Mechanics who work in cars, machines and cramped cabinets need an extendable ratchet wrench for small sockets. Closed, it must lie in a short tool tray. Drawn out, it must give enough leverage to free a stubborn screw. It works where the hand can hardly swing, and the thumb changes its direction. Sockets must stay on when the tool is lifted, yet come off on purpose with one hand. The chosen length must hold under load and be changed with oily fingers, without tools.

The wrench gets wet, greasy and dropped. It is a mid-priced tool, sold under several labels, so the handle needs room for a seller's mark. The maker is a hand-tool factory that assembles at benches with small presses. It can't reshape steel once that is hardened.

| Need | Target or limit |
|---|---|
| Yearly volume | 50,000 |
| Drive, to ISO 1174-1, size 6.3 | 6.26 to 6.35 mm across flats, at most 8.4 mm across corners, 7 to 8 mm long, retaining ball 4 mm from the shoulder |
| Proof torque, to ISO 3315 | 62 N m both ways, at the longest setting |
| Swing that takes a new bite | at most 7° |
| Closed length | at most 180 mm |
| Drive axis to middle of the hand, extended | at least 135 mm |
| Lengths that lock | at least 4 |
| Head width | at most 26 mm |
| Socket's seating face to top of head | at most 20 mm |
| Mass | at most 220 g |
| Force to free the length | at most 20 N |
| Force to free a socket | at most 15 N |
| Seller's mark | 20 × 8 mm |
| Storage | hangs on a 6 mm hook |

## Design

**What 62 N m does to a small tool**

The proof torque sizes nearly everything. With the hand 152 mm from the drive, it takes 62 / 0.152 = 410 N. The same torque must pass through a 6.3 mm square and a gear small enough for a 26 mm head.

I choose a 14.8 mm gear. At the teeth the tangential force is 62 / 0.0073 = 8.5 kN. The handle's neck sees 410 N × 121.5 mm = 50 N m. At 8.4 mm diameter that is about 860 MPa, which steel at 50 HRC carries. A 7 mm neck would see about 1,480 MPa, which leaves nothing in hand.

**Catching the gear both ways**

| Choice | Option | Verdict |
|---|---|---|
| Reversing | One rocking pawl on a 3 mm pin | Loses: 11 kN over a 7.2 mm span bends the pin at about 3,800 MPa; a stouter pin lengthens the head |
| | Two struts, one parked | Chosen: each thrusts straight into a seat in the head |
| Teeth | 60 | Loses: 6° pitch plus about 1° of play leaves no margin |
| | 90 | Loses: teeth in proportion are only 0.28 mm deep, so play takes a larger share of their mesh |
| | 72 | Chosen: 5° pitch |
| Length lock | Twist clamp | Loses: relies on friction and on how hard oily hands tighten it |
| | Ball under a sprung collar | Chosen: positive lock, reached from any side |

In mesh, a pawl lies at 15° to the handle, its 3 mm heel in a 3.1 mm seat. The gear's axis is 5.5 mm from the strut's centreline, so the thrust is 62 / 0.0055, about 11 kN. Over the 2.4 × 7.2 mm strut that is 650 MPa.

Five teeth mesh, 0.2 to 0.32 mm deep, 1.46 mm in all. Their flanks bear 8,500 / (1.46 × 7.2) = 810 MPa on average. Play raises this to an estimated 1,100 MPa, against a yield of about 1,550.

The thrust also pushes the gear sideways. Its upper hub runs in the head and its lower hub in the cover, which takes about 6 kN. The cover is therefore a structural plate, closely fitted in its recess, and not a dust lid.

**One thumb lever, no springs to swap**

The lever's stem passes between the pawls as a cam. Thrown 48.7° to either side, it lifts one pawl by 6.4° as drawn and leaves the other to its spring. The walls of a V recess stop the lever. A 2 mm sprung ball in its journal drops into one of two notches and holds it there.

**Letting go of the socket**

A sprung pin runs down the gear. Its 25° ramp holds a 3 mm ball 0.6 to 0.7 mm proud of one flat. Pressing the button 1.5 mm brings the deep end of the ramp behind the ball, which sinks flush. The spring gives about 1.9 N/mm, so the press rises from 5.7 to 8.5 N before friction.

The ball needs a lip to keep it in. A rim staked over it is ruled out, since the square is hard by then. A separate ring, 4.05 mm across, is pressed into a 4 mm seat instead. It should hold about 280 N.

The ball can't also serve as the pin's stop. A button let snap back might then strike the retainer with an estimated 300 to 750 N, drive it out and let the socket drop. Instead, a 0.6 mm wire ring, snapped into a groove in the gear's bore, catches a rim on the button. The ball keeps 0.1 mm of play on the ramp, so the blow passes it by.

**Forty millimetres of extra handle**

A 12.5 mm tube slides on the 8.9 mm shaft with 0.1 mm of play. Extended, they still overlap by about 46 mm. The shaft's tail then presses on the tube with 410 × 67 / 46.5 = 590 N, so bending bypasses the lock.

The lock ball sits in the tube's wall and in a dent of the shaft. The collar's inner land leaves it 0.075 mm of lift, but it needs 0.6 mm to leave the dent. Pulling the collar back 3.5 mm brings a wider recess over it. The ball then rides in a shallow groove, still keying the tube against turning, and the groove's ends limit the stroke. Five dents, 10 mm apart, give five lengths. Groove and dents lie on the underside, near the neutral plane of a sideways pull.

The collar's spring gives 1.27 N/mm: 12 N at rest and 16 N pulled.

**Pieces for 50,000 a year**

| Piece | Material | Process and what it asks |
|---|---|---|
| Body | 42CrMo4, 50 HRC | Forged, turned, milled, hardened, ground, chromed; rounded sides give draft, pocket corners suit a cutter |
| Gear | 42CrMo4, 52 HRC | Headed, turned, milled, broached, hardened, phosphated; hubs below the root circle let the broach pass |
| Pawls | 42CrMo4, 52 HRC | Moulded from powder, hardened; an even section, one shape for both sides |
| Lever | Zinc | Die cast, tapped, painted; the cam must pass through the journal's hole |
| Cover | C45 | Fine-blanked, counterbored, reamed, tapped, toughened; one sheet thickness |
| Release pin | 16MnCr5 | Headed, ramp milled, case hardened, chromed |
| Ball retainer | 11SMnPb30 | Turned, drilled from one end |
| Tube | C45 | Drawn tube, turned, knurled at the grip's end, drilled, hardened, chromed |
| Collar and cap | 11SMnPb30 | Turned and chromed; land case hardened, press fit kept free of chrome |
| Spring washer | DC01 | Blanked, zinc plated |
| Springs, snap rings | Spring steel | Coiled or bent from wire |
| Grip | PP core, TPE skin | Core moulded with side cores, skin moulded over it |

Balls and M1.6 screws are bought, the screws with locking patches. The cover gives its two screws only 1.6 mm of thread.

**An order that leaves room for the press**

1. Put the release spring and pin in the gear. Hold the button down, snap the stop ring into its groove above the rim, add the ball and press in its retainer.
2. Snap the front ring on the tube. Slide the collar cap and then the tube on the bare body's shaft.
3. Drop in the lock ball. Press the collar on its cap, which rests on a forked anvil astride the empty head. A fitted square, button and lever would be in the way.
4. Add the collar spring, washer and rear ring.
5. Fit the lever with its sprung ball, then the gear, pawls and pawl springs from the far side.
6. Close the cover with two screws, and fit the lever's screw.
7. Press on the finished grip.

**Checked against the brief**

| Target | Verdict |
|---|---|
| Volume 50,000 | Processes chosen for it; not costed |
| Drive square | Met as drawn: 6.3 mm flats, 8.2 mm corners, 7.5 mm long, ball at 4 mm; the flats still need their tolerance |
| 62 N m both ways | Not shown: narrow by sums, and the ball's hole is still to be worked out before the test |
| Swing at most 7° | To be tested: 5° pitch, about 6° with play |
| Closed at most 180 mm | Met: 160 mm (200 mm open) |
| Hand at least 135 mm out | Met: 151 mm to the grip's middle |
| At least 4 lengths | Met: 5; their hold against an endwise pull is to be worked out |
| Head width at most 26 mm | Met: 23 mm |
| Head height at most 20 mm | Met: 16.7 mm, over lever and button |
| Mass at most 220 g | Estimated 180 g; to be weighed |
| Length freed under 20 N | 16 N spring force; friction to be tested |
| Socket freed under 15 N | 8.5 N spring force; friction to be tested |
| Mark 20 × 8 mm | Met: 34 × 11.4 mm oval |
| 6 mm hook | Met: the hole is 7.5 mm wide |

These weak spots stay open:

- **Square.** Fully plastic torsion at its root needs 62,000 / (6.3³/3 − π × 2.8³/12) = 800 MPa of shear, and about 830 with the corners cut. The steel gives about 900. Expect a slight permanent twist at proof load; unless ISO 3315 allows it, the gear needs a stronger steel. The sum also leaves out the ball's hole, which opens one flat where part of the torque still passes. That section must be calculated before release.
- **Parked pawl.** It clears the gear by 0.25 mm as drawn, but by an estimated 0.02 mm with every fit at its loosest. Some tools may tick, so the fits of heel, seat and journal must be tightened. The cam can't lift much further, since the pawl would meet a cover screw.
- **Ball retainer.** It holds by its press fit alone and relies on the pin's wire ring to take the snap-back. Should that ring leave its groove, the blow could drive the retainer out and let the socket drop. Before release, the snap-back must pass a test.
- **Lever.** There is no neutral: near mid-throw the head locks both ways. The ridge between the notches must be shaped so that the lever can't rest there.
- **Dirt.** Grease and close hubs keep most of it out; there is no seal, and the gap round the button can gather grit. If a trial with grit makes the button stick, it needs a seal.
- **Water and drops.** Neither is proven. The springs are bare steel, and the cover hangs on those short threads. Both need rust and drop tests.

design.py (build123d, millimetres) builds the pieces and their assembly, and ends with product, the parts list, where each made piece names the folder of its shop programs. Its other words: bodies: what moves as one, the first standing still; joins: how the copies of a body hold; joints: a tree, each at 0 in the pose drawn; after: joints that move first; holds_by: the pair that keeps a setting, or hand, or load; flexible: thin and springy; stops: copies that meet at the end of a range; followers: pushed along until they touch; springs: their two ends; order: each copy with the way it comes from, and how far; show: about six seconds of the product at work; stands: false if it is held, hung or bolted down; in_place: wound, tied or threaded where it sits; yearly: how many are made in a year; spec: the ratings, loads, sizes and flows of such a product; aside: pushed off its place meanwhile; tolerances: datums, sizes and fits that matter, by piece.

FILE: design.py
"""Extendable 1/4-inch ratchet wrench, 72 teeth, with quick release. It lies along x, lever up, handle fully out."""
import math
from functools import cache

from build123d import *


# Body: x from the gear's axis, z from the shaft's axis
FACE = 6.5  # half the head's thickness
SHAFT_D, NECK_X, TAIL_X = 8.9, -39, -131.5  # the tail lies inside the tube
# Sections of head and neck: x, half width, and the half-axes of the ellipses above and below the parting
HEAD_ROWS = [(0, 11.5, 13, 13), (-3, 11.5, 13, 13), (-6, 11.5, 13, 13), (-9, 11.45, 12.7, 13), (-12, 11.1, 11.7, 12.5),
             (-15.5, 9.9, 9.5, 10.7), (-19, 7.8, 7, 8), (-22.5, 5.6, 5.2, 5.7), (-26.5, 4.4, 4.3, 4.4), (-30.5, 4.2, 4.2, 4.2),
             (-35, 4.3, 4.3, 4.3), (NECK_X, SHAFT_D / 2, SHAFT_D / 2, SHAFT_D / 2)]
HUB_HOLE, JOURNAL_HOLE, EDGE = 11.5, 5.6, 0.25
LEVER_X, RECESS_R, RECESS_Z, RECESS_ANGLE = -9.7, 3.2, 5.5, 32
SCREWS, SCREW_HOLE, SCREW_SINK, SCREW_L = [(-6, 7), (-6, -7)], 1.8, 3.8, 10
SCREW_Z = SCREW_L - FACE
POCKET_R, POCKET_Z, POCKET_CORNER = 7.7, 2.5, 1.7
BAY_FRONT, BAY_REAR, SPRING_GAP = 6.2, 0.6, 3  # room for a pawl and its spring, from the pawl's heel
THROAT = (-1.3, 6.7)  # the bay's wall runs on into the gear's pocket; each screw lies half sunk in it
HEEL_X, HEEL_Y, SEAT_D = -14, 1.9, 3.1  # pawl seats
NOTCH_D, NOTCH_OFF, NOTCH_ANGLE, NOTCH_Z = 5, 1.2, 70, 4.95  # two detent notches in the lever's hole, with a ridge between them
COVER_R, COVER_T, COVER_PLAY, COVER_BORE = 8.8, 1.6, 0.05, 10
PILOT_HOLE, PILOT_SINK, PILOT_SINK_H = 3.15, 4.3, 0.75  # the lever's screw lies sunk in the cover
LEDGE_Z = COVER_T - FACE
BALL_D, STROKE, DENT_PITCH = 3, 40, 10
GROOVE_R, DENT_R = 5.35, 4.75  # from the shaft's axis to the lock ball's centre

# Gear and release pin
TEETH, TIP_R, ROOT_R = 72, 7.4, 7.05
TIP_LAND, ROOT_LAND = 0.05, 0.04  # half of each land, as a share of the pitch
TOOTH = [(ROOT_R, ROOT_LAND - 0.5), (TIP_R, -TIP_LAND), (TIP_R, TIP_LAND), (ROOT_R, 0.5 - ROOT_LAND)]
END_PLAY, HUB_PLAY = 0.1, 0.1
TEETH_LOW, TEETH_HIGH = LEDGE_Z + END_PLAY, POCKET_Z - END_PLAY
SQUARE, SQUARE_CORNERS, SQUARE_L, SQUARE_ROOT, SHOULDER_Z = 6.3, 8.2, 7.5, 0.5, -8.2  # ISO 1174-1 drive square 6.3
SQUARE_Z, SOCKET_BALL_Z = SHOULDER_Z - SQUARE_L, SHOULDER_Z - 4
BALL_HOLE, BALL_DEPTH, BALL_PROUD, BALL_SINK, BALL_PLAY, DRILL_POINT = 3.1, 3.35, 0.7, 0.8, 0.1, 118
POINT = 0.5 / math.tan(math.radians(DRILL_POINT / 2))  # the length of a drill's point, as a share of its diameter
RETAINER_D, RETAINER_L, RETAINER_TIGHT, MOUTH_D = 4, 1.3, 0.05, 2.7
RETAINER_BORE = BALL_HOLE + 0.1  # it closes a little as the ring goes in
BALL_OUT = (SQUARE - BALL_D) / 2 + BALL_PROUD
LIP = SQUARE / 2 - BALL_OUT - math.sqrt(BALL_D ** 2 - MOUTH_D ** 2) / 2
BUTTON_D, BUTTON_H, BUTTON_ROUND, BUTTON_Z, BUTTON_TRAVEL = 5.4, 4, 0.6, 4.5, 1.5
BUTTON_BORE, SPRING_BORE, PIN_BORE, SPRING_FLOOR, PIN_D, PIN_ROOT = 6.8, 4.6, 2.8, -5, 2.7, 0.3
PIN_TIP = SQUARE_Z + BUTTON_TRAVEL - BUTTON_Z  # flush with the square's end when pressed
RIM_D, RIM_H = 6.6, 0.7  # the button's rim, which a wire ring in the gear catches before the ramp can pinch the ball
STOP_D, STOP_WIRE, STOP_GROOVE = 6.7, 0.6, 0.7
STOP_Z = BUTTON_Z + RIM_H + (RIM_D - STOP_D) / 2 + STOP_WIRE / math.sqrt(2)

# Pawl: a strut along its line of thrust, from the centre of its heel
HEEL_D, PAWL_H, PAWL_W, INNER_L, BACK_L = 3, TEETH_HIGH - TEETH_LOW, 2.4, 6, 8.2
PAWL_ANGLE, PAWL_SWING = 15, 6.6  # degrees: in mesh, and from there at most
PAWL_FIRST, PAWL_ROOT = 22.5, TIP_R + 0.03  # the first tooth, in degrees round the gear from the centre line
PAWL_BITES = (0.2, 0.3, 0.32, 0.32, 0.32)  # depth in mesh; the inner teeth are lower, so that all five lift out together
PEG_X, PEG_D, PEG_L = 4, 2.3, 1.4
PAWL_Z = (TEETH_LOW + TEETH_HIGH) / 2

# Lever, from its pivot on the floor of the recess
LEVER_ROWS = [(0, 3, 0.9, 8), (1, 2.9, 0.85, 8), (3, 1.7, 0.65, 7.5)]  # height, radius of boss and tip, length
THROW = RECESS_ANGLE + math.degrees(math.asin((RECESS_R - LEVER_ROWS[0][2]) / LEVER_ROWS[0][3]))
JOURNAL_D, PILOT_D, CAM_CORE = 5.5, 3, 1.6
CAM_BACK, CAM_W, CAM_CORNER = 2, 2.35, 0.5  # at mid-throw the cam lifts neither pawl, so there is no neutral
DETENT_D, DETENT_HOLE, DETENT_FLOOR, DETENT_Z = 2, 2.1, 2.1, 3.9 - RECESS_Z
THREAD_D, TAP_DRILL, TAP_DEPTH, DRILL_DEPTH = 1.6, 1.25, 4.6, 5.6  # M1.6
LEVER_PLAY, WAFER_D, WAFER_H = 0.15, 4, 0.5  # end play, and the head of the lever's screw
STEM_END = PILOT_SINK_H - FACE - LEVER_PLAY - RECESS_Z

# With the lever thrown: the detent ball's centre in its notch, and how far the cam's corner lifts the parked pawl
NOTCH = Vector(NOTCH_OFF, 0).rotate(Axis.Z, NOTCH_ANGLE - THROW)
DETENT_OUT = NOTCH.X + math.sqrt(((NOTCH_D - DETENT_D) / 2) ** 2 - NOTCH.Y ** 2)
CORNER = Vector(CAM_CORNER - CAM_BACK, CAM_W / 2 - CAM_CORNER).rotate(Axis.Z, -THROW) + Vector(LEVER_X - HEEL_X, -HEEL_Y)
PAWL_LIFT = math.degrees(math.atan2(CORNER.Y, CORNER.X) + math.asin((PAWL_W / 2 + CAM_CORNER) / CORNER.length)) - PAWL_ANGLE

# Tube, collar and cap: z runs from the front face toward the grip
COLLAR_X, COLLAR_D, COLLAR_L, COLLAR_TRAVEL, CAP_L, CAP_ROUND = -80.5, 17.5, 22, 3.5, 1.8, 0.7
RIBS, RIB_PITCH, RIB_FIRST, RIB_DEPTH, RIB_COVE, RIB_CREST = 6, 1.5, 10.8, 0.35, 0.5, 0.4
CAP_WALL, CAP_BORE, CAP_SEAT, CAP_SPIGOT, CAP_TIGHT = 1, 9.2, 15.7, 2.4, 0.08
RECESS_D, LAND_D, SPRING_ROOM_D, LAND_END = 14, 12.65, 15.1, 7.7
TUBE_D, TUBE_BORE, TUBE_X = 12.5, 9, COLLAR_X - CAP_WALL - COLLAR_TRAVEL
TUBE_L, KNURL_D, KNURL_L = 84, 12.2, 20  # the knurled end bites into the grip
CHAMFER, REAR_CHAMFER = 0.3, 0.4
RING_WIRE, RING_GAP, RING_GROOVE, RINGS, LOCK_AT = 1, 30, 1.1, (1.5, 17), 4.2
WASHER_D, WASHER_BORE, WASHER_T = 14.9, 12.6, 0.7  # seats the collar's spring and guides its rear end
WASHER_X = TUBE_X - RINGS[1] + RING_WIRE / 2 + WASHER_T
LOCK_X, SLEEVE_X = TUBE_X - LOCK_AT, COLLAR_X - CAP_L
LAND_START = SLEEVE_X - TUBE_X + RINGS[0] + RING_WIRE / math.sqrt(2) - (LAND_D - TUBE_D) / 2

# Grip, from its front face
GRIP_X, GRIP_L, BUTT_R, SKIN_T = -113.5, 75, 40, 1.5
# Sections: x, half width, half thickness
GRIP_ROWS = [(0, 8.3, 8.3), (-22, 10.6, 9.3), (-44, 11.5, 9.7), (-60, 11.2, 9.3), (-GRIP_L - 1, 10.2, 8.3)]
GRIP_BORE, KNURL_BORE, GRIP_SEAT = TUBE_D - 0.1, KNURL_D - 0.1, GRIP_X - TUBE_X + TUBE_L  # press fit on the tube
GRIP_STEP = GRIP_SEAT - KNURL_L + 0.5
FLOOR_D, GRIP_DEPTH = 11, GRIP_X - TAIL_X + STROKE + 1.5  # room for the shaft's tail when closed
EYE_X, EYE_D, EYE_TIP_D, EYE_L, EYE_DRAFT = -66.7, 7.5, 5, 2.2, 0.4  # the hanging hole is egg-shaped, narrow end forward
HOLLOW_Y, HOLLOW_W, HOLLOW_H = 6.4, 2.2, 7
BADGE_X, BADGE_A, BADGE_B = -38.5, 17, 5.7
FRONT_EDGE = [(-16.7, 0), (-15.8, 2.7), (-13, 4.5), (-9.5, 5.9), (-6.5, 7.8), (-4.8, 10)]
REAR_EDGE = [(-60, 0), (-61.2, 4.2), (-64.3, 7), (-67.2, 9.5), (-68.8, 12)]
STEPS, STEP_L, STEP_DEPTH = (-27.5, -49.5), 8, 0.45

# Springs: wire, outer diameter, active coils, free length, fitted length
PAWL_SPRING = (0.3, 3, 4, 5.2, SPRING_GAP)
SQUEEZE = (PEG_X + PAWL_SPRING[1] / 2) * math.tan(math.radians(PAWL_LIFT))
PARKED_SPRING = (*PAWL_SPRING[:4], PAWL_SPRING[4] - SQUEEZE)  # the same coil, behind the lifted pawl
RELEASE_SPRING = (0.5, 4.3, 6, 12.5, BUTTON_Z - SPRING_FLOOR)
COLLAR_SPRING = (1, 14.8, 3, 20, SLEEVE_X - LAND_END - WASHER_X)
DETENT_NEST = 0.76  # from the ball's centre to the end coil in which it sits
DETENT_SPRING = (0.35, 2, 5, 4.6, DETENT_FLOOR + DETENT_OUT - DETENT_NEST)

AXIS_Z = -SQUARE_Z
UP = (Align.CENTER, Align.CENTER, Align.MIN)
DOWN = (Align.CENTER, Align.CENTER, Align.MAX)
DETENT = Location((DETENT_FLOOR, 0, DETENT_Z), (0, -90, 0))  # in the lever: from the floor of the detent's hole toward its mouth


def polar(r, angle):
    return Vector(r, 0).rotate(Axis.Z, angle)


def head_section(x, half, above, below):
    with BuildSketch(Plane.YZ.offset(x)) as section:
        with BuildLine():
            EllipticalCenterArc((0, 0), half, above, start_angle=0, arc_size=180)
            EllipticalCenterArc((0, 0), half, below, start_angle=180, arc_size=180)
        make_face()
    return section.sketch


def head_form(face):
    """The forged head and neck, between two flats."""
    with BuildPart() as head:
        loft([head_section(*row) for row in HEAD_ROWS])
        with BuildSketch(Plane.YZ):
            Ellipse(*HEAD_ROWS[0][1:3])
            split(bisect_by=Plane.YZ, keep=Keep.BOTTOM)
        revolve(axis=Axis.Z, revolution_arc=180)
        split(bisect_by=Plane.XY.offset(face), keep=Keep.BOTTOM)
        split(bisect_by=Plane.XY.offset(-face))
    return head.part


def cover_outline(radius):
    with BuildSketch() as outline:
        with Locations((LEVER_X / 2, 0)):
            SlotCenterToCenter(-LEVER_X, 2 * radius)
    return outline.sketch


def bay_outline():
    wall = PAWL_W / 2 + SPRING_GAP  # each spring's wall is parallel to its pawl's back
    bay = [Vector(HEEL_X, HEEL_Y) + Vector(p).rotate(Axis.Z, PAWL_ANGLE) for p in ((BAY_FRONT, wall), (BAY_REAR, wall), (BAY_REAR, 0))]
    side = [THROAT, *[(p.X, p.Y) for p in bay]]
    with BuildSketch() as pocket:
        Polygon(*side, *[(x, -y) for x, y in side[::-1]], align=None)
        fillet([v for v in pocket.vertices() if v.X < LEVER_X / 2 and abs(v.Y) > wall], POCKET_CORNER)
    return pocket.sketch


def notches():
    return [(LEVER_X + p.X, p.Y) for p in (polar(-NOTCH_OFF, NOTCH_ANGLE), polar(-NOTCH_OFF, -NOTCH_ANGLE))]


def teardrop(r, tip_r, length):
    """A round boss at the origin that runs out toward -x."""
    angle = 90 + math.degrees(math.asin((r - tip_r) / length))
    tip = Vector(-length, 0)
    with BuildSketch() as drop:
        with BuildLine():
            boss = ThreePointArc(polar(r, -angle), (r, 0), polar(r, angle))
            nose = ThreePointArc(tip + polar(tip_r, angle), (-length - tip_r, 0), tip + polar(tip_r, -angle))
            Line(boss @ 1, nose @ 0)
            Line(nose @ 1, boss @ 0)
        make_face()
    return drop.sketch


def make_body():
    with BuildPart() as body:
        add(head_form(FACE))
        with BuildSketch(Plane.YZ.offset(NECK_X)):
            Circle(SHAFT_D / 2)
        extrude(amount=TAIL_X - NECK_X)
        chamfer(body.faces().sort_by(Axis.X)[0].edges(), 0.5)
        # Lever face: a V recess whose walls stop the lever
        with BuildSketch(Plane.XY.offset(RECESS_Z)):
            with Locations((LEVER_X, 0)):
                add(teardrop(RECESS_R, RECESS_R + 15 * math.sin(math.radians(RECESS_ANGLE)), 15))
        extrude(amount=FACE, mode=Mode.SUBTRACT)
        with Locations((0, 0, FACE)):
            CounterSinkHole(HUB_HOLE / 2, HUB_HOLE / 2 + EDGE, counter_sink_angle=90)
            with Locations((LEVER_X, 0)):
                Hole(JOURNAL_HOLE / 2)
            with Locations(*SCREWS):
                Hole(SCREW_HOLE / 2)
                CounterSinkHole(SCREW_SINK / 2, SCREW_SINK / 2 + EDGE, FACE - SCREW_Z, counter_sink_angle=90)
        # Far side: cover recess, pocket, pawl seats and detent notches
        with BuildSketch(Plane.XY.offset(LEDGE_Z)):
            add(cover_outline(COVER_R + COVER_PLAY))
        extrude(amount=-FACE, mode=Mode.SUBTRACT)
        with BuildSketch(Plane.XY.offset(LEDGE_Z)):
            Circle(POCKET_R)
            add(bay_outline())
            with Locations((HEEL_X, HEEL_Y), (HEEL_X, -HEEL_Y)):
                Circle(SEAT_D / 2)
        extrude(amount=POCKET_Z - LEDGE_Z, mode=Mode.SUBTRACT)
        with BuildSketch(Plane.XY.offset(POCKET_Z)):
            with Locations(*notches()):
                Circle(NOTCH_D / 2)
        extrude(amount=NOTCH_Z - POCKET_Z, mode=Mode.SUBTRACT)
        # Groove and dents of the lock ball
        with Locations(Location((LOCK_X, 0, -GROOVE_R), (0, 90, 0))):
            Cylinder(BALL_D / 2, STROKE, align=UP, mode=Mode.SUBTRACT)
        with Locations(*[(LOCK_X + x, 0, -DENT_R) for x in range(0, STROKE + 1, DENT_PITCH)]):
            Sphere(BALL_D / 2, rotation=(0, 0, 45), mode=Mode.SUBTRACT)
    return body.part


def tooth_outline():
    return [polar(r, (k + share) * 360 / TEETH) for k in range(TEETH) for r, share in TOOTH]


def make_gear():
    hub, foot = (HUB_HOLE - HUB_PLAY) / 2, (COVER_BORE - HUB_PLAY) / 2
    with BuildPart() as gear:
        with BuildSketch(Plane.XZ):
            Polygon((0, SQUARE_Z), (SQUARE / 2 - 0.2, SQUARE_Z), (SQUARE_CORNERS / 2, SQUARE_Z + 1),
                    (SQUARE_CORNERS / 2, SHOULDER_Z), (0, SHOULDER_Z), align=None)
        revolve(axis=Axis.Z)
        Box(SQUARE, SQUARE, -SQUARE_Z, align=DOWN, mode=Mode.INTERSECT)
        with BuildSketch(Plane.XZ):
            Polygon((0, SHOULDER_Z), (foot, SHOULDER_Z), (foot, 0), (hub, 0), (hub, FACE - EDGE), (hub - EDGE, FACE), (0, FACE), align=None)
        revolve(axis=Axis.Z)
        fillet(gear.faces().filter_by(Plane.XY).sort_by(Axis.Z)[1].inner_wires()[0].edges(), SQUARE_ROOT)
        with BuildSketch(Plane.XY.offset(TEETH_LOW)):
            Polygon(*tooth_outline(), align=None)
        extrude(amount=TEETH_HIGH - TEETH_LOW)
        with Locations((0, 0, FACE)):
            CounterBoreHole(PIN_BORE / 2, BUTTON_BORE / 2, FACE - BUTTON_Z + BUTTON_TRAVEL)
            Hole(SPRING_BORE / 2, FACE - SPRING_FLOOR)
        with Locations((0, 0, STOP_Z)):
            Torus((STOP_D + STOP_WIRE - STOP_GROOVE) / 2, STOP_GROOVE / 2, mode=Mode.SUBTRACT)
        # The ball's hole opens in one flat only
        flat = SQUARE / 2
        with BuildSketch(Plane.XY.offset(SOCKET_BALL_Z)):
            Polygon((flat - BALL_DEPTH, 0), (flat, 0), (flat, RETAINER_D / 2), (flat - RETAINER_L, RETAINER_D / 2),
                    (flat - RETAINER_L, BALL_HOLE / 2), (flat - BALL_DEPTH + POINT * BALL_HOLE, BALL_HOLE / 2), align=None)
        revolve(axis=Axis((0, 0, SOCKET_BALL_Z), (1, 0, 0)), mode=Mode.SUBTRACT)
    return gear.part


def make_ball_retainer():
    r, mouth = (RETAINER_D + RETAINER_TIGHT) / 2, MOUTH_D / 2
    with BuildPart() as ring:
        with BuildSketch(Plane.XZ):
            Polygon((mouth, 0), (r, 0), (r, RETAINER_L - 0.2), (r - 0.1, RETAINER_L), (RETAINER_BORE / 2, RETAINER_L),
                    (RETAINER_BORE / 2, LIP + POINT * (RETAINER_BORE - MOUTH_D)), (mouth, LIP), align=None)
        revolve(axis=Axis.Z)
    return ring.part


def ramp():
    """The centre of the socket ball on the release pin: sunk, and at rest."""
    rest = Vector(BALL_OUT - BALL_PLAY, 0, SOCKET_BALL_Z - BUTTON_Z)
    return rest + Vector(BALL_PLAY - BALL_SINK, 0, BUTTON_TRAVEL), rest


def make_release_pin():
    sunk, rest = ramp()
    with BuildPart() as pin:
        Cylinder(BUTTON_D / 2, BUTTON_H, align=UP)
        fillet(pin.edges().sort_by(Axis.Z)[-1], BUTTON_ROUND)
        Cylinder(RIM_D / 2, RIM_H, align=UP)
        with Locations((0, 0, RIM_H)):
            Cone(RIM_D / 2, BUTTON_D / 2, (RIM_D - BUTTON_D) / 2, align=UP)
        Cylinder(PIN_D / 2, -PIN_TIP, align=DOWN, rotation=(0, 0, 180))
        fillet(pin.edges().filter_by(GeomType.CIRCLE).group_by(Axis.Z)[1].sort_by(SortBy.RADIUS)[0], PIN_ROOT)
        # The ramp runs out short of the tip, so that the ball keys the pin
        with BuildSketch(Plane(rest, x_dir=rest - sunk, z_dir=(0, 1, 0))):
            SlotCenterToCenter(2 * (rest - sunk).length, BALL_D)
            split(bisect_by=Plane.XZ)
        revolve(axis=Axis(sunk, rest - sunk), mode=Mode.SUBTRACT)
    return pin.part


def half_gap(r):
    """Half the gap between two of the gear's teeth at this radius, as a share of the pitch."""
    return ROOT_LAND + (0.5 - ROOT_LAND - TIP_LAND) * (r - ROOT_R) / (TIP_R - ROOT_R)


def make_pawl():
    gear, half = Vector(-HEEL_X, -HEEL_Y).rotate(Axis.Z, -PAWL_ANGLE), PAWL_W / 2
    teeth = [gear + polar(r, 180 - PAWL_ANGLE - PAWL_FIRST - (k + side * half_gap(r)) * 360 / TEETH)
             for k, bite in enumerate(PAWL_BITES) for r, side in ((PAWL_ROOT, -1), (TIP_R - bite, -1), (TIP_R - bite, 1), (PAWL_ROOT, 1))]
    with BuildPart() as pawl:
        with BuildSketch():
            Polygon((0, -half), (INNER_L, -half), *teeth, (BACK_L, half), (0, half), align=None)
            Circle(HEEL_D / 2)
        extrude(amount=PAWL_H / 2, both=True)  # without draft, so that teeth and heel bear over their whole height
        with Locations(Location((PEG_X, half, 0), (-90, 0, 0))):
            Cylinder(PEG_D / 2, PEG_L, align=UP)
    return pawl.part


def make_lever(tapped=True):
    with BuildPart() as lever:
        for z, r, tip_r, length in LEVER_ROWS:
            with BuildSketch(Plane.XY.offset(z)):
                add(teardrop(r, tip_r, length))
        loft(ruled=True)
        fillet(lever.faces().sort_by(Axis.Z)[-1].edges(), 0.55)
        # Journal with the detent's hole, cam and pilot
        Cylinder(JOURNAL_D / 2, RECESS_Z - POCKET_Z, align=DOWN)
        with Locations(DETENT):
            Cylinder(DETENT_HOLE / 2, JOURNAL_D, align=UP, mode=Mode.SUBTRACT)
        with BuildSketch(Plane.XY.offset(POCKET_Z - RECESS_Z)):
            RectangleRounded(CAM_BACK, CAM_W, CAM_CORNER, align=(Align.MAX, Align.CENTER))
            Circle(CAM_CORE)
        extrude(amount=LEDGE_Z + LEVER_PLAY - POCKET_Z, taper=0.5)
        with Locations((0, 0, STEM_END)):
            Cylinder(PILOT_D / 2, COVER_T, align=UP)
        if tapped:
            with Locations((0, 0, STEM_END)):
                Cylinder(THREAD_D / 2, TAP_DEPTH, align=UP, mode=Mode.SUBTRACT)
                Cylinder(TAP_DRILL / 2, DRILL_DEPTH, align=UP, mode=Mode.SUBTRACT)
    return lever.part


def make_cover():
    with BuildPart() as cover:
        with BuildSketch():
            add(cover_outline(COVER_R))
            Circle(COVER_BORE / 2, mode=Mode.SUBTRACT)
            with Locations((LEVER_X, 0)):
                Circle(PILOT_HOLE / 2, mode=Mode.SUBTRACT)
            with Locations(*SCREWS):
                Circle(THREAD_D / 2, mode=Mode.SUBTRACT)
        extrude(amount=COVER_T)
        with Locations((LEVER_X, 0)):
            Cylinder(PILOT_SINK / 2, PILOT_SINK_H, align=UP, mode=Mode.SUBTRACT)
    return cover.part

def make_tube():
    with BuildPart() as tube:
        Cylinder(TUBE_D / 2, TUBE_L - KNURL_L, align=UP)
        Cylinder(KNURL_D / 2, TUBE_L, align=UP)
        ends = tube.edges().filter_by(GeomType.CIRCLE).sort_by(Axis.Z)
        chamfer([ends[0], ends[-1]], CHAMFER)
        with Locations(Rotation(180, 0, 0)):
            CounterSinkHole(TUBE_BORE / 2, TUBE_BORE / 2 + CHAMFER, counter_sink_angle=90)
        with Locations(*[(0, 0, z) for z in RINGS]):
            Torus(TUBE_D / 2 + (RING_GROOVE - RING_WIRE) / 2, RING_GROOVE / 2, mode=Mode.SUBTRACT)
        with Locations(Location((0, 0, LOCK_AT), (0, -90, 0))):
            Cylinder(BALL_HOLE / 2, TUBE_D, align=UP, mode=Mode.SUBTRACT)
    return tube.part

def make_collar():
    r, end = COLLAR_D / 2, COLLAR_L - CAP_L
    with BuildPart() as collar:
        with BuildSketch(Plane.XZ) as wall:
            Polygon((r - CHAMFER, 0), (r, CHAMFER), (r, end - REAR_CHAMFER), (r - REAR_CHAMFER, end),
                    (SPRING_ROOM_D / 2, end), (SPRING_ROOM_D / 2, LAND_END),
                    (LAND_D / 2, LAND_END), (LAND_D / 2, LAND_START), (RECESS_D / 2, LAND_START - (RECESS_D - LAND_D) / 2),
                    (RECESS_D / 2, CAP_SPIGOT + 0.2), (CAP_SEAT / 2, CAP_SPIGOT + 0.2), (CAP_SEAT / 2, 0.3), (CAP_SEAT / 2 + 0.1, 0), align=None)
            with Locations(*[(r - RIB_DEPTH + RIB_COVE, RIB_FIRST + k * RIB_PITCH) for k in range(RIBS)]):
                Circle(RIB_COVE, mode=Mode.SUBTRACT)
            fillet(wall.vertices().group_by(Axis.X)[-1].sort_by(Axis.Y)[1:-1], RIB_CREST)
        revolve(axis=Axis.Z)
    return collar.part


def make_collar_cap():
    r, spigot, end = COLLAR_D / 2, (CAP_SEAT + CAP_TIGHT) / 2, CAP_L + CAP_SPIGOT
    with BuildPart() as cap:
        with BuildSketch(Plane.XZ) as wall:
            Polygon((CAP_BORE / 2, 0), (r, 0), (r, CAP_L - CHAMFER), (r - CHAMFER, CAP_L), (spigot, CAP_L),
                    (spigot, end - 0.4), (spigot - 0.2, end), (RECESS_D / 2, end), (RECESS_D / 2, CAP_WALL), (CAP_BORE / 2, CAP_WALL), align=None)
            fillet(wall.vertices().group_by(Axis.X)[-1].sort_by(Axis.Y)[0], CAP_ROUND)
        revolve(axis=Axis.Z)
    return cap.part


@cache
def grip_form(less_wide=0, less_thick=0):
    with BuildPart() as form:
        for x, wide, thick in GRIP_ROWS:
            with BuildSketch(Plane.YZ.offset(x)):
                Ellipse(wide - less_wide, thick - less_thick)
        loft()
    return form.part


@cache
def grip_outside():
    """Core and skin as one, with the domed butt and the finger steps."""
    with BuildPart() as steps:
        with BuildSketch():
            with Locations(*[(x, 10.5) for x in STEPS]):
                Trapezoid(STEP_L + 3.5, 4, 50, rotation=180)
        revolve(axis=Axis.X)
        add(grip_form(STEP_DEPTH, -0.35), mode=Mode.SUBTRACT)
    with BuildPart() as grip:
        add(grip_form())
        with Locations((BUTT_R - GRIP_L, 0)):
            Sphere(BUTT_R, mode=Mode.INTERSECT)
        ends = grip.faces().sort_by(Axis.X)
        fillet(ends[0].edges() + ends[-1].edges(), 0.8)
        add(steps.part, mode=Mode.SUBTRACT)
    return grip.part


@cache
def skin_room():
    """What the skin takes from the grip: all but the two ends, the oval and the core beneath."""
    with BuildPart() as room:
        for z, draft in ((-12, 0.35), (0, 0), (12, 0.35)):
            with BuildSketch(Plane.XY.offset(z)):
                with BuildLine():
                    front, rear = (Spline([(x + shift, -y) for x, y in edge[:0:-1]] + [(x + shift, y) for x, y in edge])
                                   for edge, shift in ((FRONT_EDGE, draft), (REAR_EDGE, -draft)))
                    for end, y in ((0, -15), (1, 15)):
                        Polyline(front @ end, (BADGE_X, y), rear @ end)
                make_face()
        loft(ruled=True)
        with BuildSketch(Pos(BADGE_X, 0)):
            Ellipse(BADGE_A, BADGE_B)
        extrude(amount=15, both=True, mode=Mode.SUBTRACT)
        add(grip_form(SKIN_T, SKIN_T), mode=Mode.SUBTRACT)
    return room.part


def butt_pockets():
    """Two hollows in the butt that keep its walls even."""
    with BuildPart() as pockets:
        with BuildSketch(Plane.YZ.offset(EYE_X + 3)):
            with Locations((HOLLOW_Y, 0), (-HOLLOW_Y, 0)):
                SlotOverall(HOLLOW_H, HOLLOW_W, rotation=90)
        extrude(amount=-30, taper=-1)
    return pockets.part


def make_grip_core(hollow=True):
    with BuildPart() as core:
        add(grip_outside())
        add(skin_room(), mode=Mode.SUBTRACT)
        for z, flare in ((-10, EYE_DRAFT), (0, 0), (10, EYE_DRAFT)):
            with BuildSketch(Pos(EYE_X, 0, z)):
                add(teardrop(EYE_D / 2 + flare, EYE_TIP_D / 2 + flare, EYE_L), rotation=180)
        loft(ruled=True, mode=Mode.SUBTRACT)
        fillet([e for e in core.edges(Select.LAST) if abs(e.center().Z) > 7], 0.6)
        if hollow:
            add(butt_pockets(), mode=Mode.SUBTRACT)
            with BuildSketch():
                Polygon((0, 0), (0, GRIP_BORE / 2), (-GRIP_STEP, GRIP_BORE / 2), (-GRIP_STEP - 0.1, KNURL_BORE / 2), (-GRIP_SEAT, KNURL_BORE / 2),
                        (-GRIP_SEAT - 0.3, FLOOR_D / 2), (-GRIP_DEPTH, FLOOR_D / 2), (-GRIP_DEPTH, 0), align=None)
            revolve(axis=Axis.X, mode=Mode.SUBTRACT)
    return core.part


def make_grip_skin():
    with BuildPart() as skin:
        add(grip_outside())
        add(skin_room(), mode=Mode.INTERSECT)
    return skin.part


def make_spring(wire, outer, coils, free, fitted):
    with BuildPart() as spring:
        Cylinder(outer / 2, fitted, align=UP)
        Hole(outer / 2 - wire)
    return spring.part


def make_ball(diameter):
    with BuildPart() as ball:
        Sphere(diameter / 2)
    return ball.part


def make_snap_ring(d=TUBE_D, wire=RING_WIRE):
    with BuildPart() as ring:
        Torus(d / 2, wire / 2, major_angle=360 - RING_GAP, rotation=(0, 0, RING_GAP / 2))
    return ring.part


def make_spring_washer():
    with BuildPart() as washer:
        Cylinder(WASHER_D / 2, WASHER_T, align=UP)
        Hole(WASHER_BORE / 2)
    return washer.part


def make_cover_screw():
    with BuildPart() as screw:
        Cylinder(1.6, 1.3, align=UP)
        fillet(screw.edges().sort_by(Axis.Z)[-1], 0.6)
        Cylinder(THREAD_D / 2, SCREW_L, align=DOWN)
        with BuildSketch(Plane.XY.offset(1.3)):
            Circle(0.75)
            with PolarLocations(0.8, 6):
                Circle(0.27, mode=Mode.SUBTRACT)
        extrude(amount=-0.7, mode=Mode.SUBTRACT)
    return screw.part


def make_lever_screw():
    with BuildPart() as screw:
        Cylinder(WAFER_D / 2, WAFER_H, align=UP)
        Cylinder(THREAD_D / 2, 4, align=DOWN)
        with Locations((0, 0, WAFER_H)):
            Box(1.4, 0.4, 0.7, align=DOWN, mode=Mode.SUBTRACT)
            Box(0.4, 1.4, 0.7, align=DOWN, mode=Mode.SUBTRACT)
    return screw.part


def at(x=0, y=0, z=0):
    """A point of the product, with z from the shaft's axis."""
    return [x, y, AXIS_Z + z]


def rearward(x):
    """Lays a turned piece on the shaft's axis, its front face at x."""
    return Location(at(x), (0, -90, 0))


LEFT_PAWL = Location(at(HEEL_X, HEEL_Y, PAWL_Z), (0, 0, PAWL_ANGLE))
RIGHT_PAWL = Location(at(HEEL_X, -HEEL_Y, PAWL_Z), (180, 0, PAWL_ANGLE + PAWL_LIFT))
ON_PEG = Location((PEG_X, PAWL_W / 2, 0), (-90, 0, 0))
LEVER = Location(at(LEVER_X, 0, RECESS_Z), (0, 0, THROW))
DETENT_BALL = LEVER * DETENT * Pos(Z=DETENT_FLOOR + DETENT_OUT)

if __name__ == "__main__":
    pawl, ball, ring, screw = make_pawl(), make_ball(BALL_D), make_snap_ring(), make_cover_screw()
    assembly = Compound(children=[
        Location(at()) * make_body(),  # Body-1
        Location(at()) * make_gear(),  # Gear-1
        Location(at(z=BUTTON_Z)) * make_release_pin(),  # Release pin-1
        Location(at(z=SPRING_FLOOR)) * make_spring(*RELEASE_SPRING),  # Release spring-1
        Location(at(z=STOP_Z)) * make_snap_ring(STOP_D, STOP_WIRE),  # Stop ring-1
        Location(at(BALL_OUT, 0, SOCKET_BALL_Z)) * ball,  # Socket ball-1
        Location(at(SQUARE / 2, 0, SOCKET_BALL_Z), (0, -90, 0)) * make_ball_retainer(),  # Ball retainer-1
        LEFT_PAWL * pawl,  # Pawl-1
        RIGHT_PAWL * pawl,  # Pawl-2
        LEFT_PAWL * ON_PEG * make_spring(*PAWL_SPRING),  # Left pawl spring-1
        RIGHT_PAWL * ON_PEG * make_spring(*PARKED_SPRING),  # Right pawl spring-1
        LEVER * make_lever(),  # Lever-1
        LEVER * DETENT * make_spring(*DETENT_SPRING),  # Detent spring-1
        DETENT_BALL * make_ball(DETENT_D),  # Detent ball-1
        Location(at(LEVER_X, 0, RECESS_Z + STEM_END), (180, 0, 0)) * make_lever_screw(),  # Lever screw-1
        Location(at(z=-FACE)) * make_cover(),  # Cover-1
        *[Location(at(x, y, SCREW_Z)) * screw for x, y in SCREWS],  # Cover screw
        rearward(TUBE_X) * make_tube(),  # Tube-1
        *[rearward(TUBE_X - z) * ring for z in RINGS],  # Snap ring
        Location(at(LOCK_X, 0, -DENT_R)) * ball,  # Lock ball-1
        rearward(SLEEVE_X) * make_collar(),  # Collar-1
        rearward(COLLAR_X) * make_collar_cap(),  # Collar cap-1
        rearward(SLEEVE_X - LAND_END) * make_spring(*COLLAR_SPRING),  # Collar spring-1
        rearward(WASHER_X) * make_spring_washer(),  # Spring washer-1
        Location(at(GRIP_X)) * make_grip_core(),  # Grip core-1
        Location(at(GRIP_X)) * make_grip_skin(),  # Grip skin-1
    ])

X, Y, Z, BACK, BELOW = [1, 0, 0], [0, 1, 0], [0, 0, 1], [-1, 0, 0], [0, 0, -1]
TAIL = list(polar(-1, THROW))  # the way the lever points
DETENT_RISE = DETENT_OUT - (JOURNAL_D - DETENT_D) / 2
product = {
    "name": "Extendable 1/4-inch ratchet wrench",
    "yearly": 50000,
    "stands": False,
    "pieces": {
        "Body": {"folder": "body", "material": "alloy steel 42CrMo4", "finish": "chrome"},
        "Gear": {"folder": "gear", "material": "alloy steel 42CrMo4", "finish": "blackened steel"},  # phosphated
        "Release pin": {"folder": "release_pin", "material": "case-hardening steel 16MnCr5", "finish": "chrome"},
        "Release spring": {"folder": "release_spring", "material": "spring steel", "finish": "steel"},
        "Stop ring": {"folder": "stop_ring", "material": "spring steel", "finish": "steel", "flexible": True},
        "Socket ball": {"bought": "BALL 3"},
        "Ball retainer": {"folder": "ball_retainer", "material": "free-cutting steel 11SMnPb30", "finish": "blackened steel"},
        "Pawl": {"folder": "pawl", "material": "alloy steel 42CrMo4", "finish": "blackened steel"},  # phosphated
        "Left pawl spring": {"folder": "left_pawl_spring", "material": "spring steel", "finish": "steel"},
        "Right pawl spring": {"folder": "right_pawl_spring", "material": "spring steel", "finish": "steel"},
        "Lever": {"folder": "lever", "material": "zinc", "finish": "black paint"},
        "Detent spring": {"folder": "detent_spring", "material": "spring steel", "finish": "steel"},
        "Detent ball": {"bought": "BALL 2"},
        "Lever screw": {"bought": "cross-recessed wafer head screw M1.6 x 4, head 4 x 0.5, with locking patch", "material": "steel", "finish": "blackened steel", "grams": 0.1,
                        "threads": [{"male": True, "d": THREAD_D, "pitch": 0.35, "from": [0, 0, 0], "to": [0, 0, -4]}]},
        "Cover": {"folder": "cover", "material": "steel C45", "finish": "blackened steel"},
        "Cover screw": {"bought": "six-lobe pan head screw DIN 7985 M1.6 x 10, with locking patch", "material": "steel", "finish": "blackened steel", "grams": 0.2,
                        "threads": [{"male": True, "d": THREAD_D, "pitch": 0.35, "from": [0, 0, 0], "to": [0, 0, -SCREW_L]}]},
        "Tube": {"folder": "tube", "material": "steel C45", "finish": "chrome"},
        "Snap ring": {"folder": "snap_ring", "material": "spring steel", "finish": "steel", "flexible": True},
        "Lock ball": {"bought": "BALL 3"},
        "Collar": {"folder": "collar", "material": "free-cutting steel 11SMnPb30", "finish": "chrome"},
        "Collar cap": {"folder": "collar_cap", "material": "free-cutting steel 11SMnPb30", "finish": "chrome"},
        "Collar spring": {"folder": "collar_spring", "material": "spring steel", "finish": "steel"},
        "Spring washer": {"folder": "spring_washer", "material": "steel DC01", "finish": "zinc steel"},
        "Grip core": {"folder": "grip_core", "material": "PP", "finish": "#38383a plastic"},
        "Grip skin": {"folder": "grip_skin", "material": "TPE", "finish": "#9fe46e plastic"},
    },
    "bodies": {
        "gear": ["Gear-1", "Stop ring-1", "Ball retainer-1", "Release spring-1"],  # stands still, as in a socket on its nut
        "head": ["Body-1", "Cover-1", "Cover screw-1", "Cover screw-2", "Left pawl spring-1", "Right pawl spring-1"],
        "pin": ["Release pin-1"],
        "socket ball": ["Socket ball-1"],
        "left pawl": ["Pawl-1"],
        "right pawl": ["Pawl-2"],
        "lever": ["Lever-1", "Detent spring-1", "Lever screw-1"],
        "detent ball": ["Detent ball-1"],
        "handle": ["Tube-1", "Snap ring-1", "Snap ring-2", "Collar spring-1", "Spring washer-1", "Grip core-1", "Grip skin-1"],
        "lock ball": ["Lock ball-1"],
        "collar": ["Collar-1", "Collar cap-1"],
    },
    "joins": [["Snap ring-1", "Tube-1", "snap"], ["Snap ring-2", "Tube-1", "snap"], ["Collar cap-1", "Collar-1", "press"],
              ["Ball retainer-1", "Gear-1", "press"], ["Stop ring-1", "Gear-1", "snap"], ["Grip core-1", "Tube-1", "press"], ["Grip skin-1", "Grip core-1", "overmould"]],
    "joints": [
        # The pawl in mesh holds one way and clicks the other; the lever changes it to Pawl-2
        {"name": "drive", "type": "hinge", "on": "gear", "moves": "head", "at": at(), "axis": Z, "holds_by": ["Pawl-1", "Gear-1"]},
        {"name": "reverse", "type": "hinge", "on": "head", "moves": "lever", "at": at(LEVER_X), "axis": BELOW, "range": [0, 2 * THROW], "holds_by": ["Detent ball-1", "Body-1"]},
        {"name": "detent", "type": "slide", "on": "lever", "moves": "detent ball", "at": DETENT_BALL.position, "axis": TAIL, "range": [-DETENT_RISE, 0]},
        {"name": "left pawl", "type": "hinge", "on": "head", "moves": "left pawl", "at": at(HEEL_X, HEEL_Y), "axis": Z, "range": [0, PAWL_SWING]},
        {"name": "right pawl", "type": "hinge", "on": "head", "moves": "right pawl", "at": at(HEEL_X, -HEEL_Y), "axis": BELOW, "range": [-PAWL_LIFT, PAWL_SWING - PAWL_LIFT]},
        {"name": "release", "type": "slide", "on": "gear", "moves": "pin", "at": at(), "axis": BELOW, "range": [0, BUTTON_TRAVEL]},
        {"name": "socket ball", "type": "slide", "on": "gear", "moves": "socket ball", "at": at(BALL_OUT, 0, SOCKET_BALL_Z), "axis": BACK, "range": [0, BALL_SINK],
         "after": {"release": BUTTON_TRAVEL}, "holds_by": "load"},  # the socket pushes it in, and the sprung pin's ramp pushes it out
        {"name": "shorten", "type": "slide", "on": "head", "moves": "handle", "at": at(TUBE_X), "axis": X, "range": [0, STROKE],
         "after": {"unlock": COLLAR_TRAVEL}, "holds_by": ["Lock ball-1", "Body-1"]},
        {"name": "unlock", "type": "slide", "on": "handle", "moves": "collar", "at": at(COLLAR_X), "axis": BACK, "range": [0, COLLAR_TRAVEL]},
        {"name": "lock ball", "type": "slide", "on": "handle", "moves": "lock ball", "at": at(LOCK_X, 0, -DENT_R), "axis": BELOW, "range": [0, GROOVE_R - DENT_R]},
    ],
    "followers": [
        {"joint": "left pawl", "between": ["Pawl-1", "Gear-1", "Lever-1"], "toward": -1},
        {"joint": "right pawl", "between": ["Pawl-2", "Lever-1", "Gear-1"], "toward": -1},
        {"joint": "detent", "between": ["Detent ball-1", "Body-1"], "toward": 1},
        {"joint": "lock ball", "between": ["Lock ball-1", "Body-1"], "toward": -1},  # pressed in by the taper of the sprung collar
    ],
    "stops": [
        {"joint": "reverse", "at": 0, "between": ["Lever-1", "Body-1"]},
        {"joint": "reverse", "at": 2 * THROW, "between": ["Lever-1", "Body-1"]},
        {"joint": "release", "at": 0, "between": ["Release pin-1", "Stop ring-1"]},
        {"joint": "release", "at": BUTTON_TRAVEL, "between": ["Release pin-1", "Gear-1"]},
        {"joint": "socket ball", "at": 0, "between": ["Socket ball-1", "Ball retainer-1"]},
        {"joint": "socket ball", "at": BALL_SINK, "between": ["Socket ball-1", "Release pin-1"]},
        {"joint": "shorten", "at": 0, "between": ["Lock ball-1", "Body-1"]},
        {"joint": "shorten", "at": STROKE, "between": ["Lock ball-1", "Body-1"]},
        {"joint": "unlock", "at": 0, "between": ["Collar-1", "Snap ring-1"]},
        {"joint": "unlock", "at": COLLAR_TRAVEL, "between": ["Collar cap-1", "Tube-1"]},
    ],
    "springs": [
        *[{"copy": f"{side.title()} pawl spring-1", "from": [f"{side} pawl", (place * ON_PEG).position], "to": ["head", (place * ON_PEG * Pos(Z=spring[4])).position]}
          for side, place, spring in (("left", LEFT_PAWL, PAWL_SPRING), ("right", RIGHT_PAWL, PARKED_SPRING))],
        {"copy": "Detent spring-1", "from": ["lever", (LEVER * DETENT).position], "to": ["detent ball", (DETENT_BALL * Pos(Z=-DETENT_NEST)).position]},
        {"copy": "Release spring-1", "from": ["gear", at(z=SPRING_FLOOR)], "to": ["pin", at(z=BUTTON_Z)]},
        {"copy": "Collar spring-1", "from": ["handle", at(WASHER_X)], "to": ["collar", at(SLEEVE_X - LAND_END)]},
    ],
    "order": [
        {"group": "drive", "steps": [
            {"put": ["Gear-1"]},
            {"put": ["Release spring-1"], "from": Z, "travel": 15},
            {"put": ["Release pin-1"], "from": Z, "travel": 25},
            {"put": ["Stop ring-1"], "in_place": "opened"},  # squeezed into the bore, it springs open in its groove
            {"put": ["Socket ball-1"], "from": X, "travel": 10},  # with the button held down
            {"put": ["Ball retainer-1"], "from": X, "travel": 10}]},
        {"group": "grip", "steps": [{"put": ["Grip core-1"]}, {"put": ["Grip skin-1"], "in_place": "poured"}]},  # injected over the core
        {"group": "tube", "steps": [{"put": ["Tube-1"]}, {"put": ["Snap ring-1"], "in_place": "opened"}]},
        {"group": "shaft", "steps": [
            {"put": ["Body-1"]},
            {"put": ["Collar cap-1"], "from": BACK, "travel": 60},
            {"put": ["@tube"], "from": BACK, "travel": 55},
            {"put": ["Lock ball-1"], "from": BELOW, "travel": 10},
            {"put": ["Collar-1"], "from": BACK, "travel": 95},  # pressed on the cap, which rests on a forked anvil astride the empty head
            {"put": ["Collar spring-1"], "from": BACK, "travel": 90},
            {"put": ["Spring washer-1"], "from": BACK, "travel": 75},
            {"put": ["Snap ring-2"], "in_place": "opened"}]},  # each ring is sprung open and slid along the tube to its groove
        {"put": ["Lever-1"]},
        {"put": ["Detent spring-1"], "from": TAIL, "travel": 12},
        {"put": ["Detent ball-1"], "from": TAIL, "travel": 12},
        {"put": ["@shaft"], "from": BELOW, "travel": 15, "aside": {"Detent ball-1": list(polar(DETENT_RISE, THROW))}},  # over the stem, with the ball pressed flush
        {"put": ["@drive"], "from": BELOW, "travel": 20},
        {"group": "left pawl", "steps": [{"put": ["Pawl-1"]}, {"put": ["Left pawl spring-1"], "from": Y, "travel": 5}]},
        {"put": ["@left pawl"], "from": BELOW, "travel": 15},
        {"group": "right pawl", "steps": [{"put": ["Pawl-2"]}, {"put": ["Right pawl spring-1"], "from": [0, -1, 0], "travel": 5}]},
        {"put": ["@right pawl"], "from": BELOW, "travel": 15},
        {"put": ["Cover-1"], "from": BELOW, "travel": 15},
        {"put": ["Cover screw-1", "Cover screw-2"], "from": Z, "travel": 15},
        {"put": ["Lever screw-1"], "from": BELOW, "travel": 10},
        {"put": ["@grip"], "from": BACK, "travel": 65},
    ],
    # The fits that set the parked pawl's lift, and the cap's press fit
    "tolerances": {
        "Body": {"features": [{"at": [HEEL_X, y, PAWL_Z], "d": SEAT_D, "size": [0, 0.04]} for y in (HEEL_Y, -HEEL_Y)]},
        "Pawl": {"features": [{"at": [-HEEL_D / 2, 0, PAWL_H / 4], "size": [-0.065, 0]}]},
        "Lever": {"features": [{"at": [0, JOURNAL_D / 2, DETENT_Z], "size": [-0.065, 0]}]},
        "Collar": {"features": [{"at": [CAP_SEAT / 2, 0, CAP_SPIGOT / 2], "size": [0, 0.03]}]},
        "Collar cap": {"features": [{"at": [(CAP_SEAT + CAP_TIGHT) / 2, 0, CAP_L + CAP_SPIGOT / 2], "size": "h7"}]},
    },
    "spec": {
        "size": [200, 23, None],
        # The proof torque of ISO 3315 for this square, and the force on the extended grip that gives it
        "loads": [{"joint": "drive", "newton_metres": 62}, {"on": "Grip core-1", "newtons": 410, "way": Y, "at": at(GRIP_X + BADGE_X)}],
    },

    "show": [
        {"move": {"drive": 35}, "seconds": 1.2, "steady": True},
        {"move": {"reverse": 2 * THROW}, "seconds": 0.6},
        {"move": {"drive": 0}, "seconds": 1.2, "steady": True},
        {"move": {"release": BUTTON_TRAVEL, "socket ball": BALL_SINK}, "seconds": 0.4},
        {"move": {"release": 0, "socket ball": 0}, "seconds": 0.4},
        {"move": {"unlock": COLLAR_TRAVEL}, "seconds": 0.4},
        {"move": {"shorten": STROKE}, "seconds": 1.4},
        {"move": {"unlock": 0}, "seconds": 0.4},
    ],
}
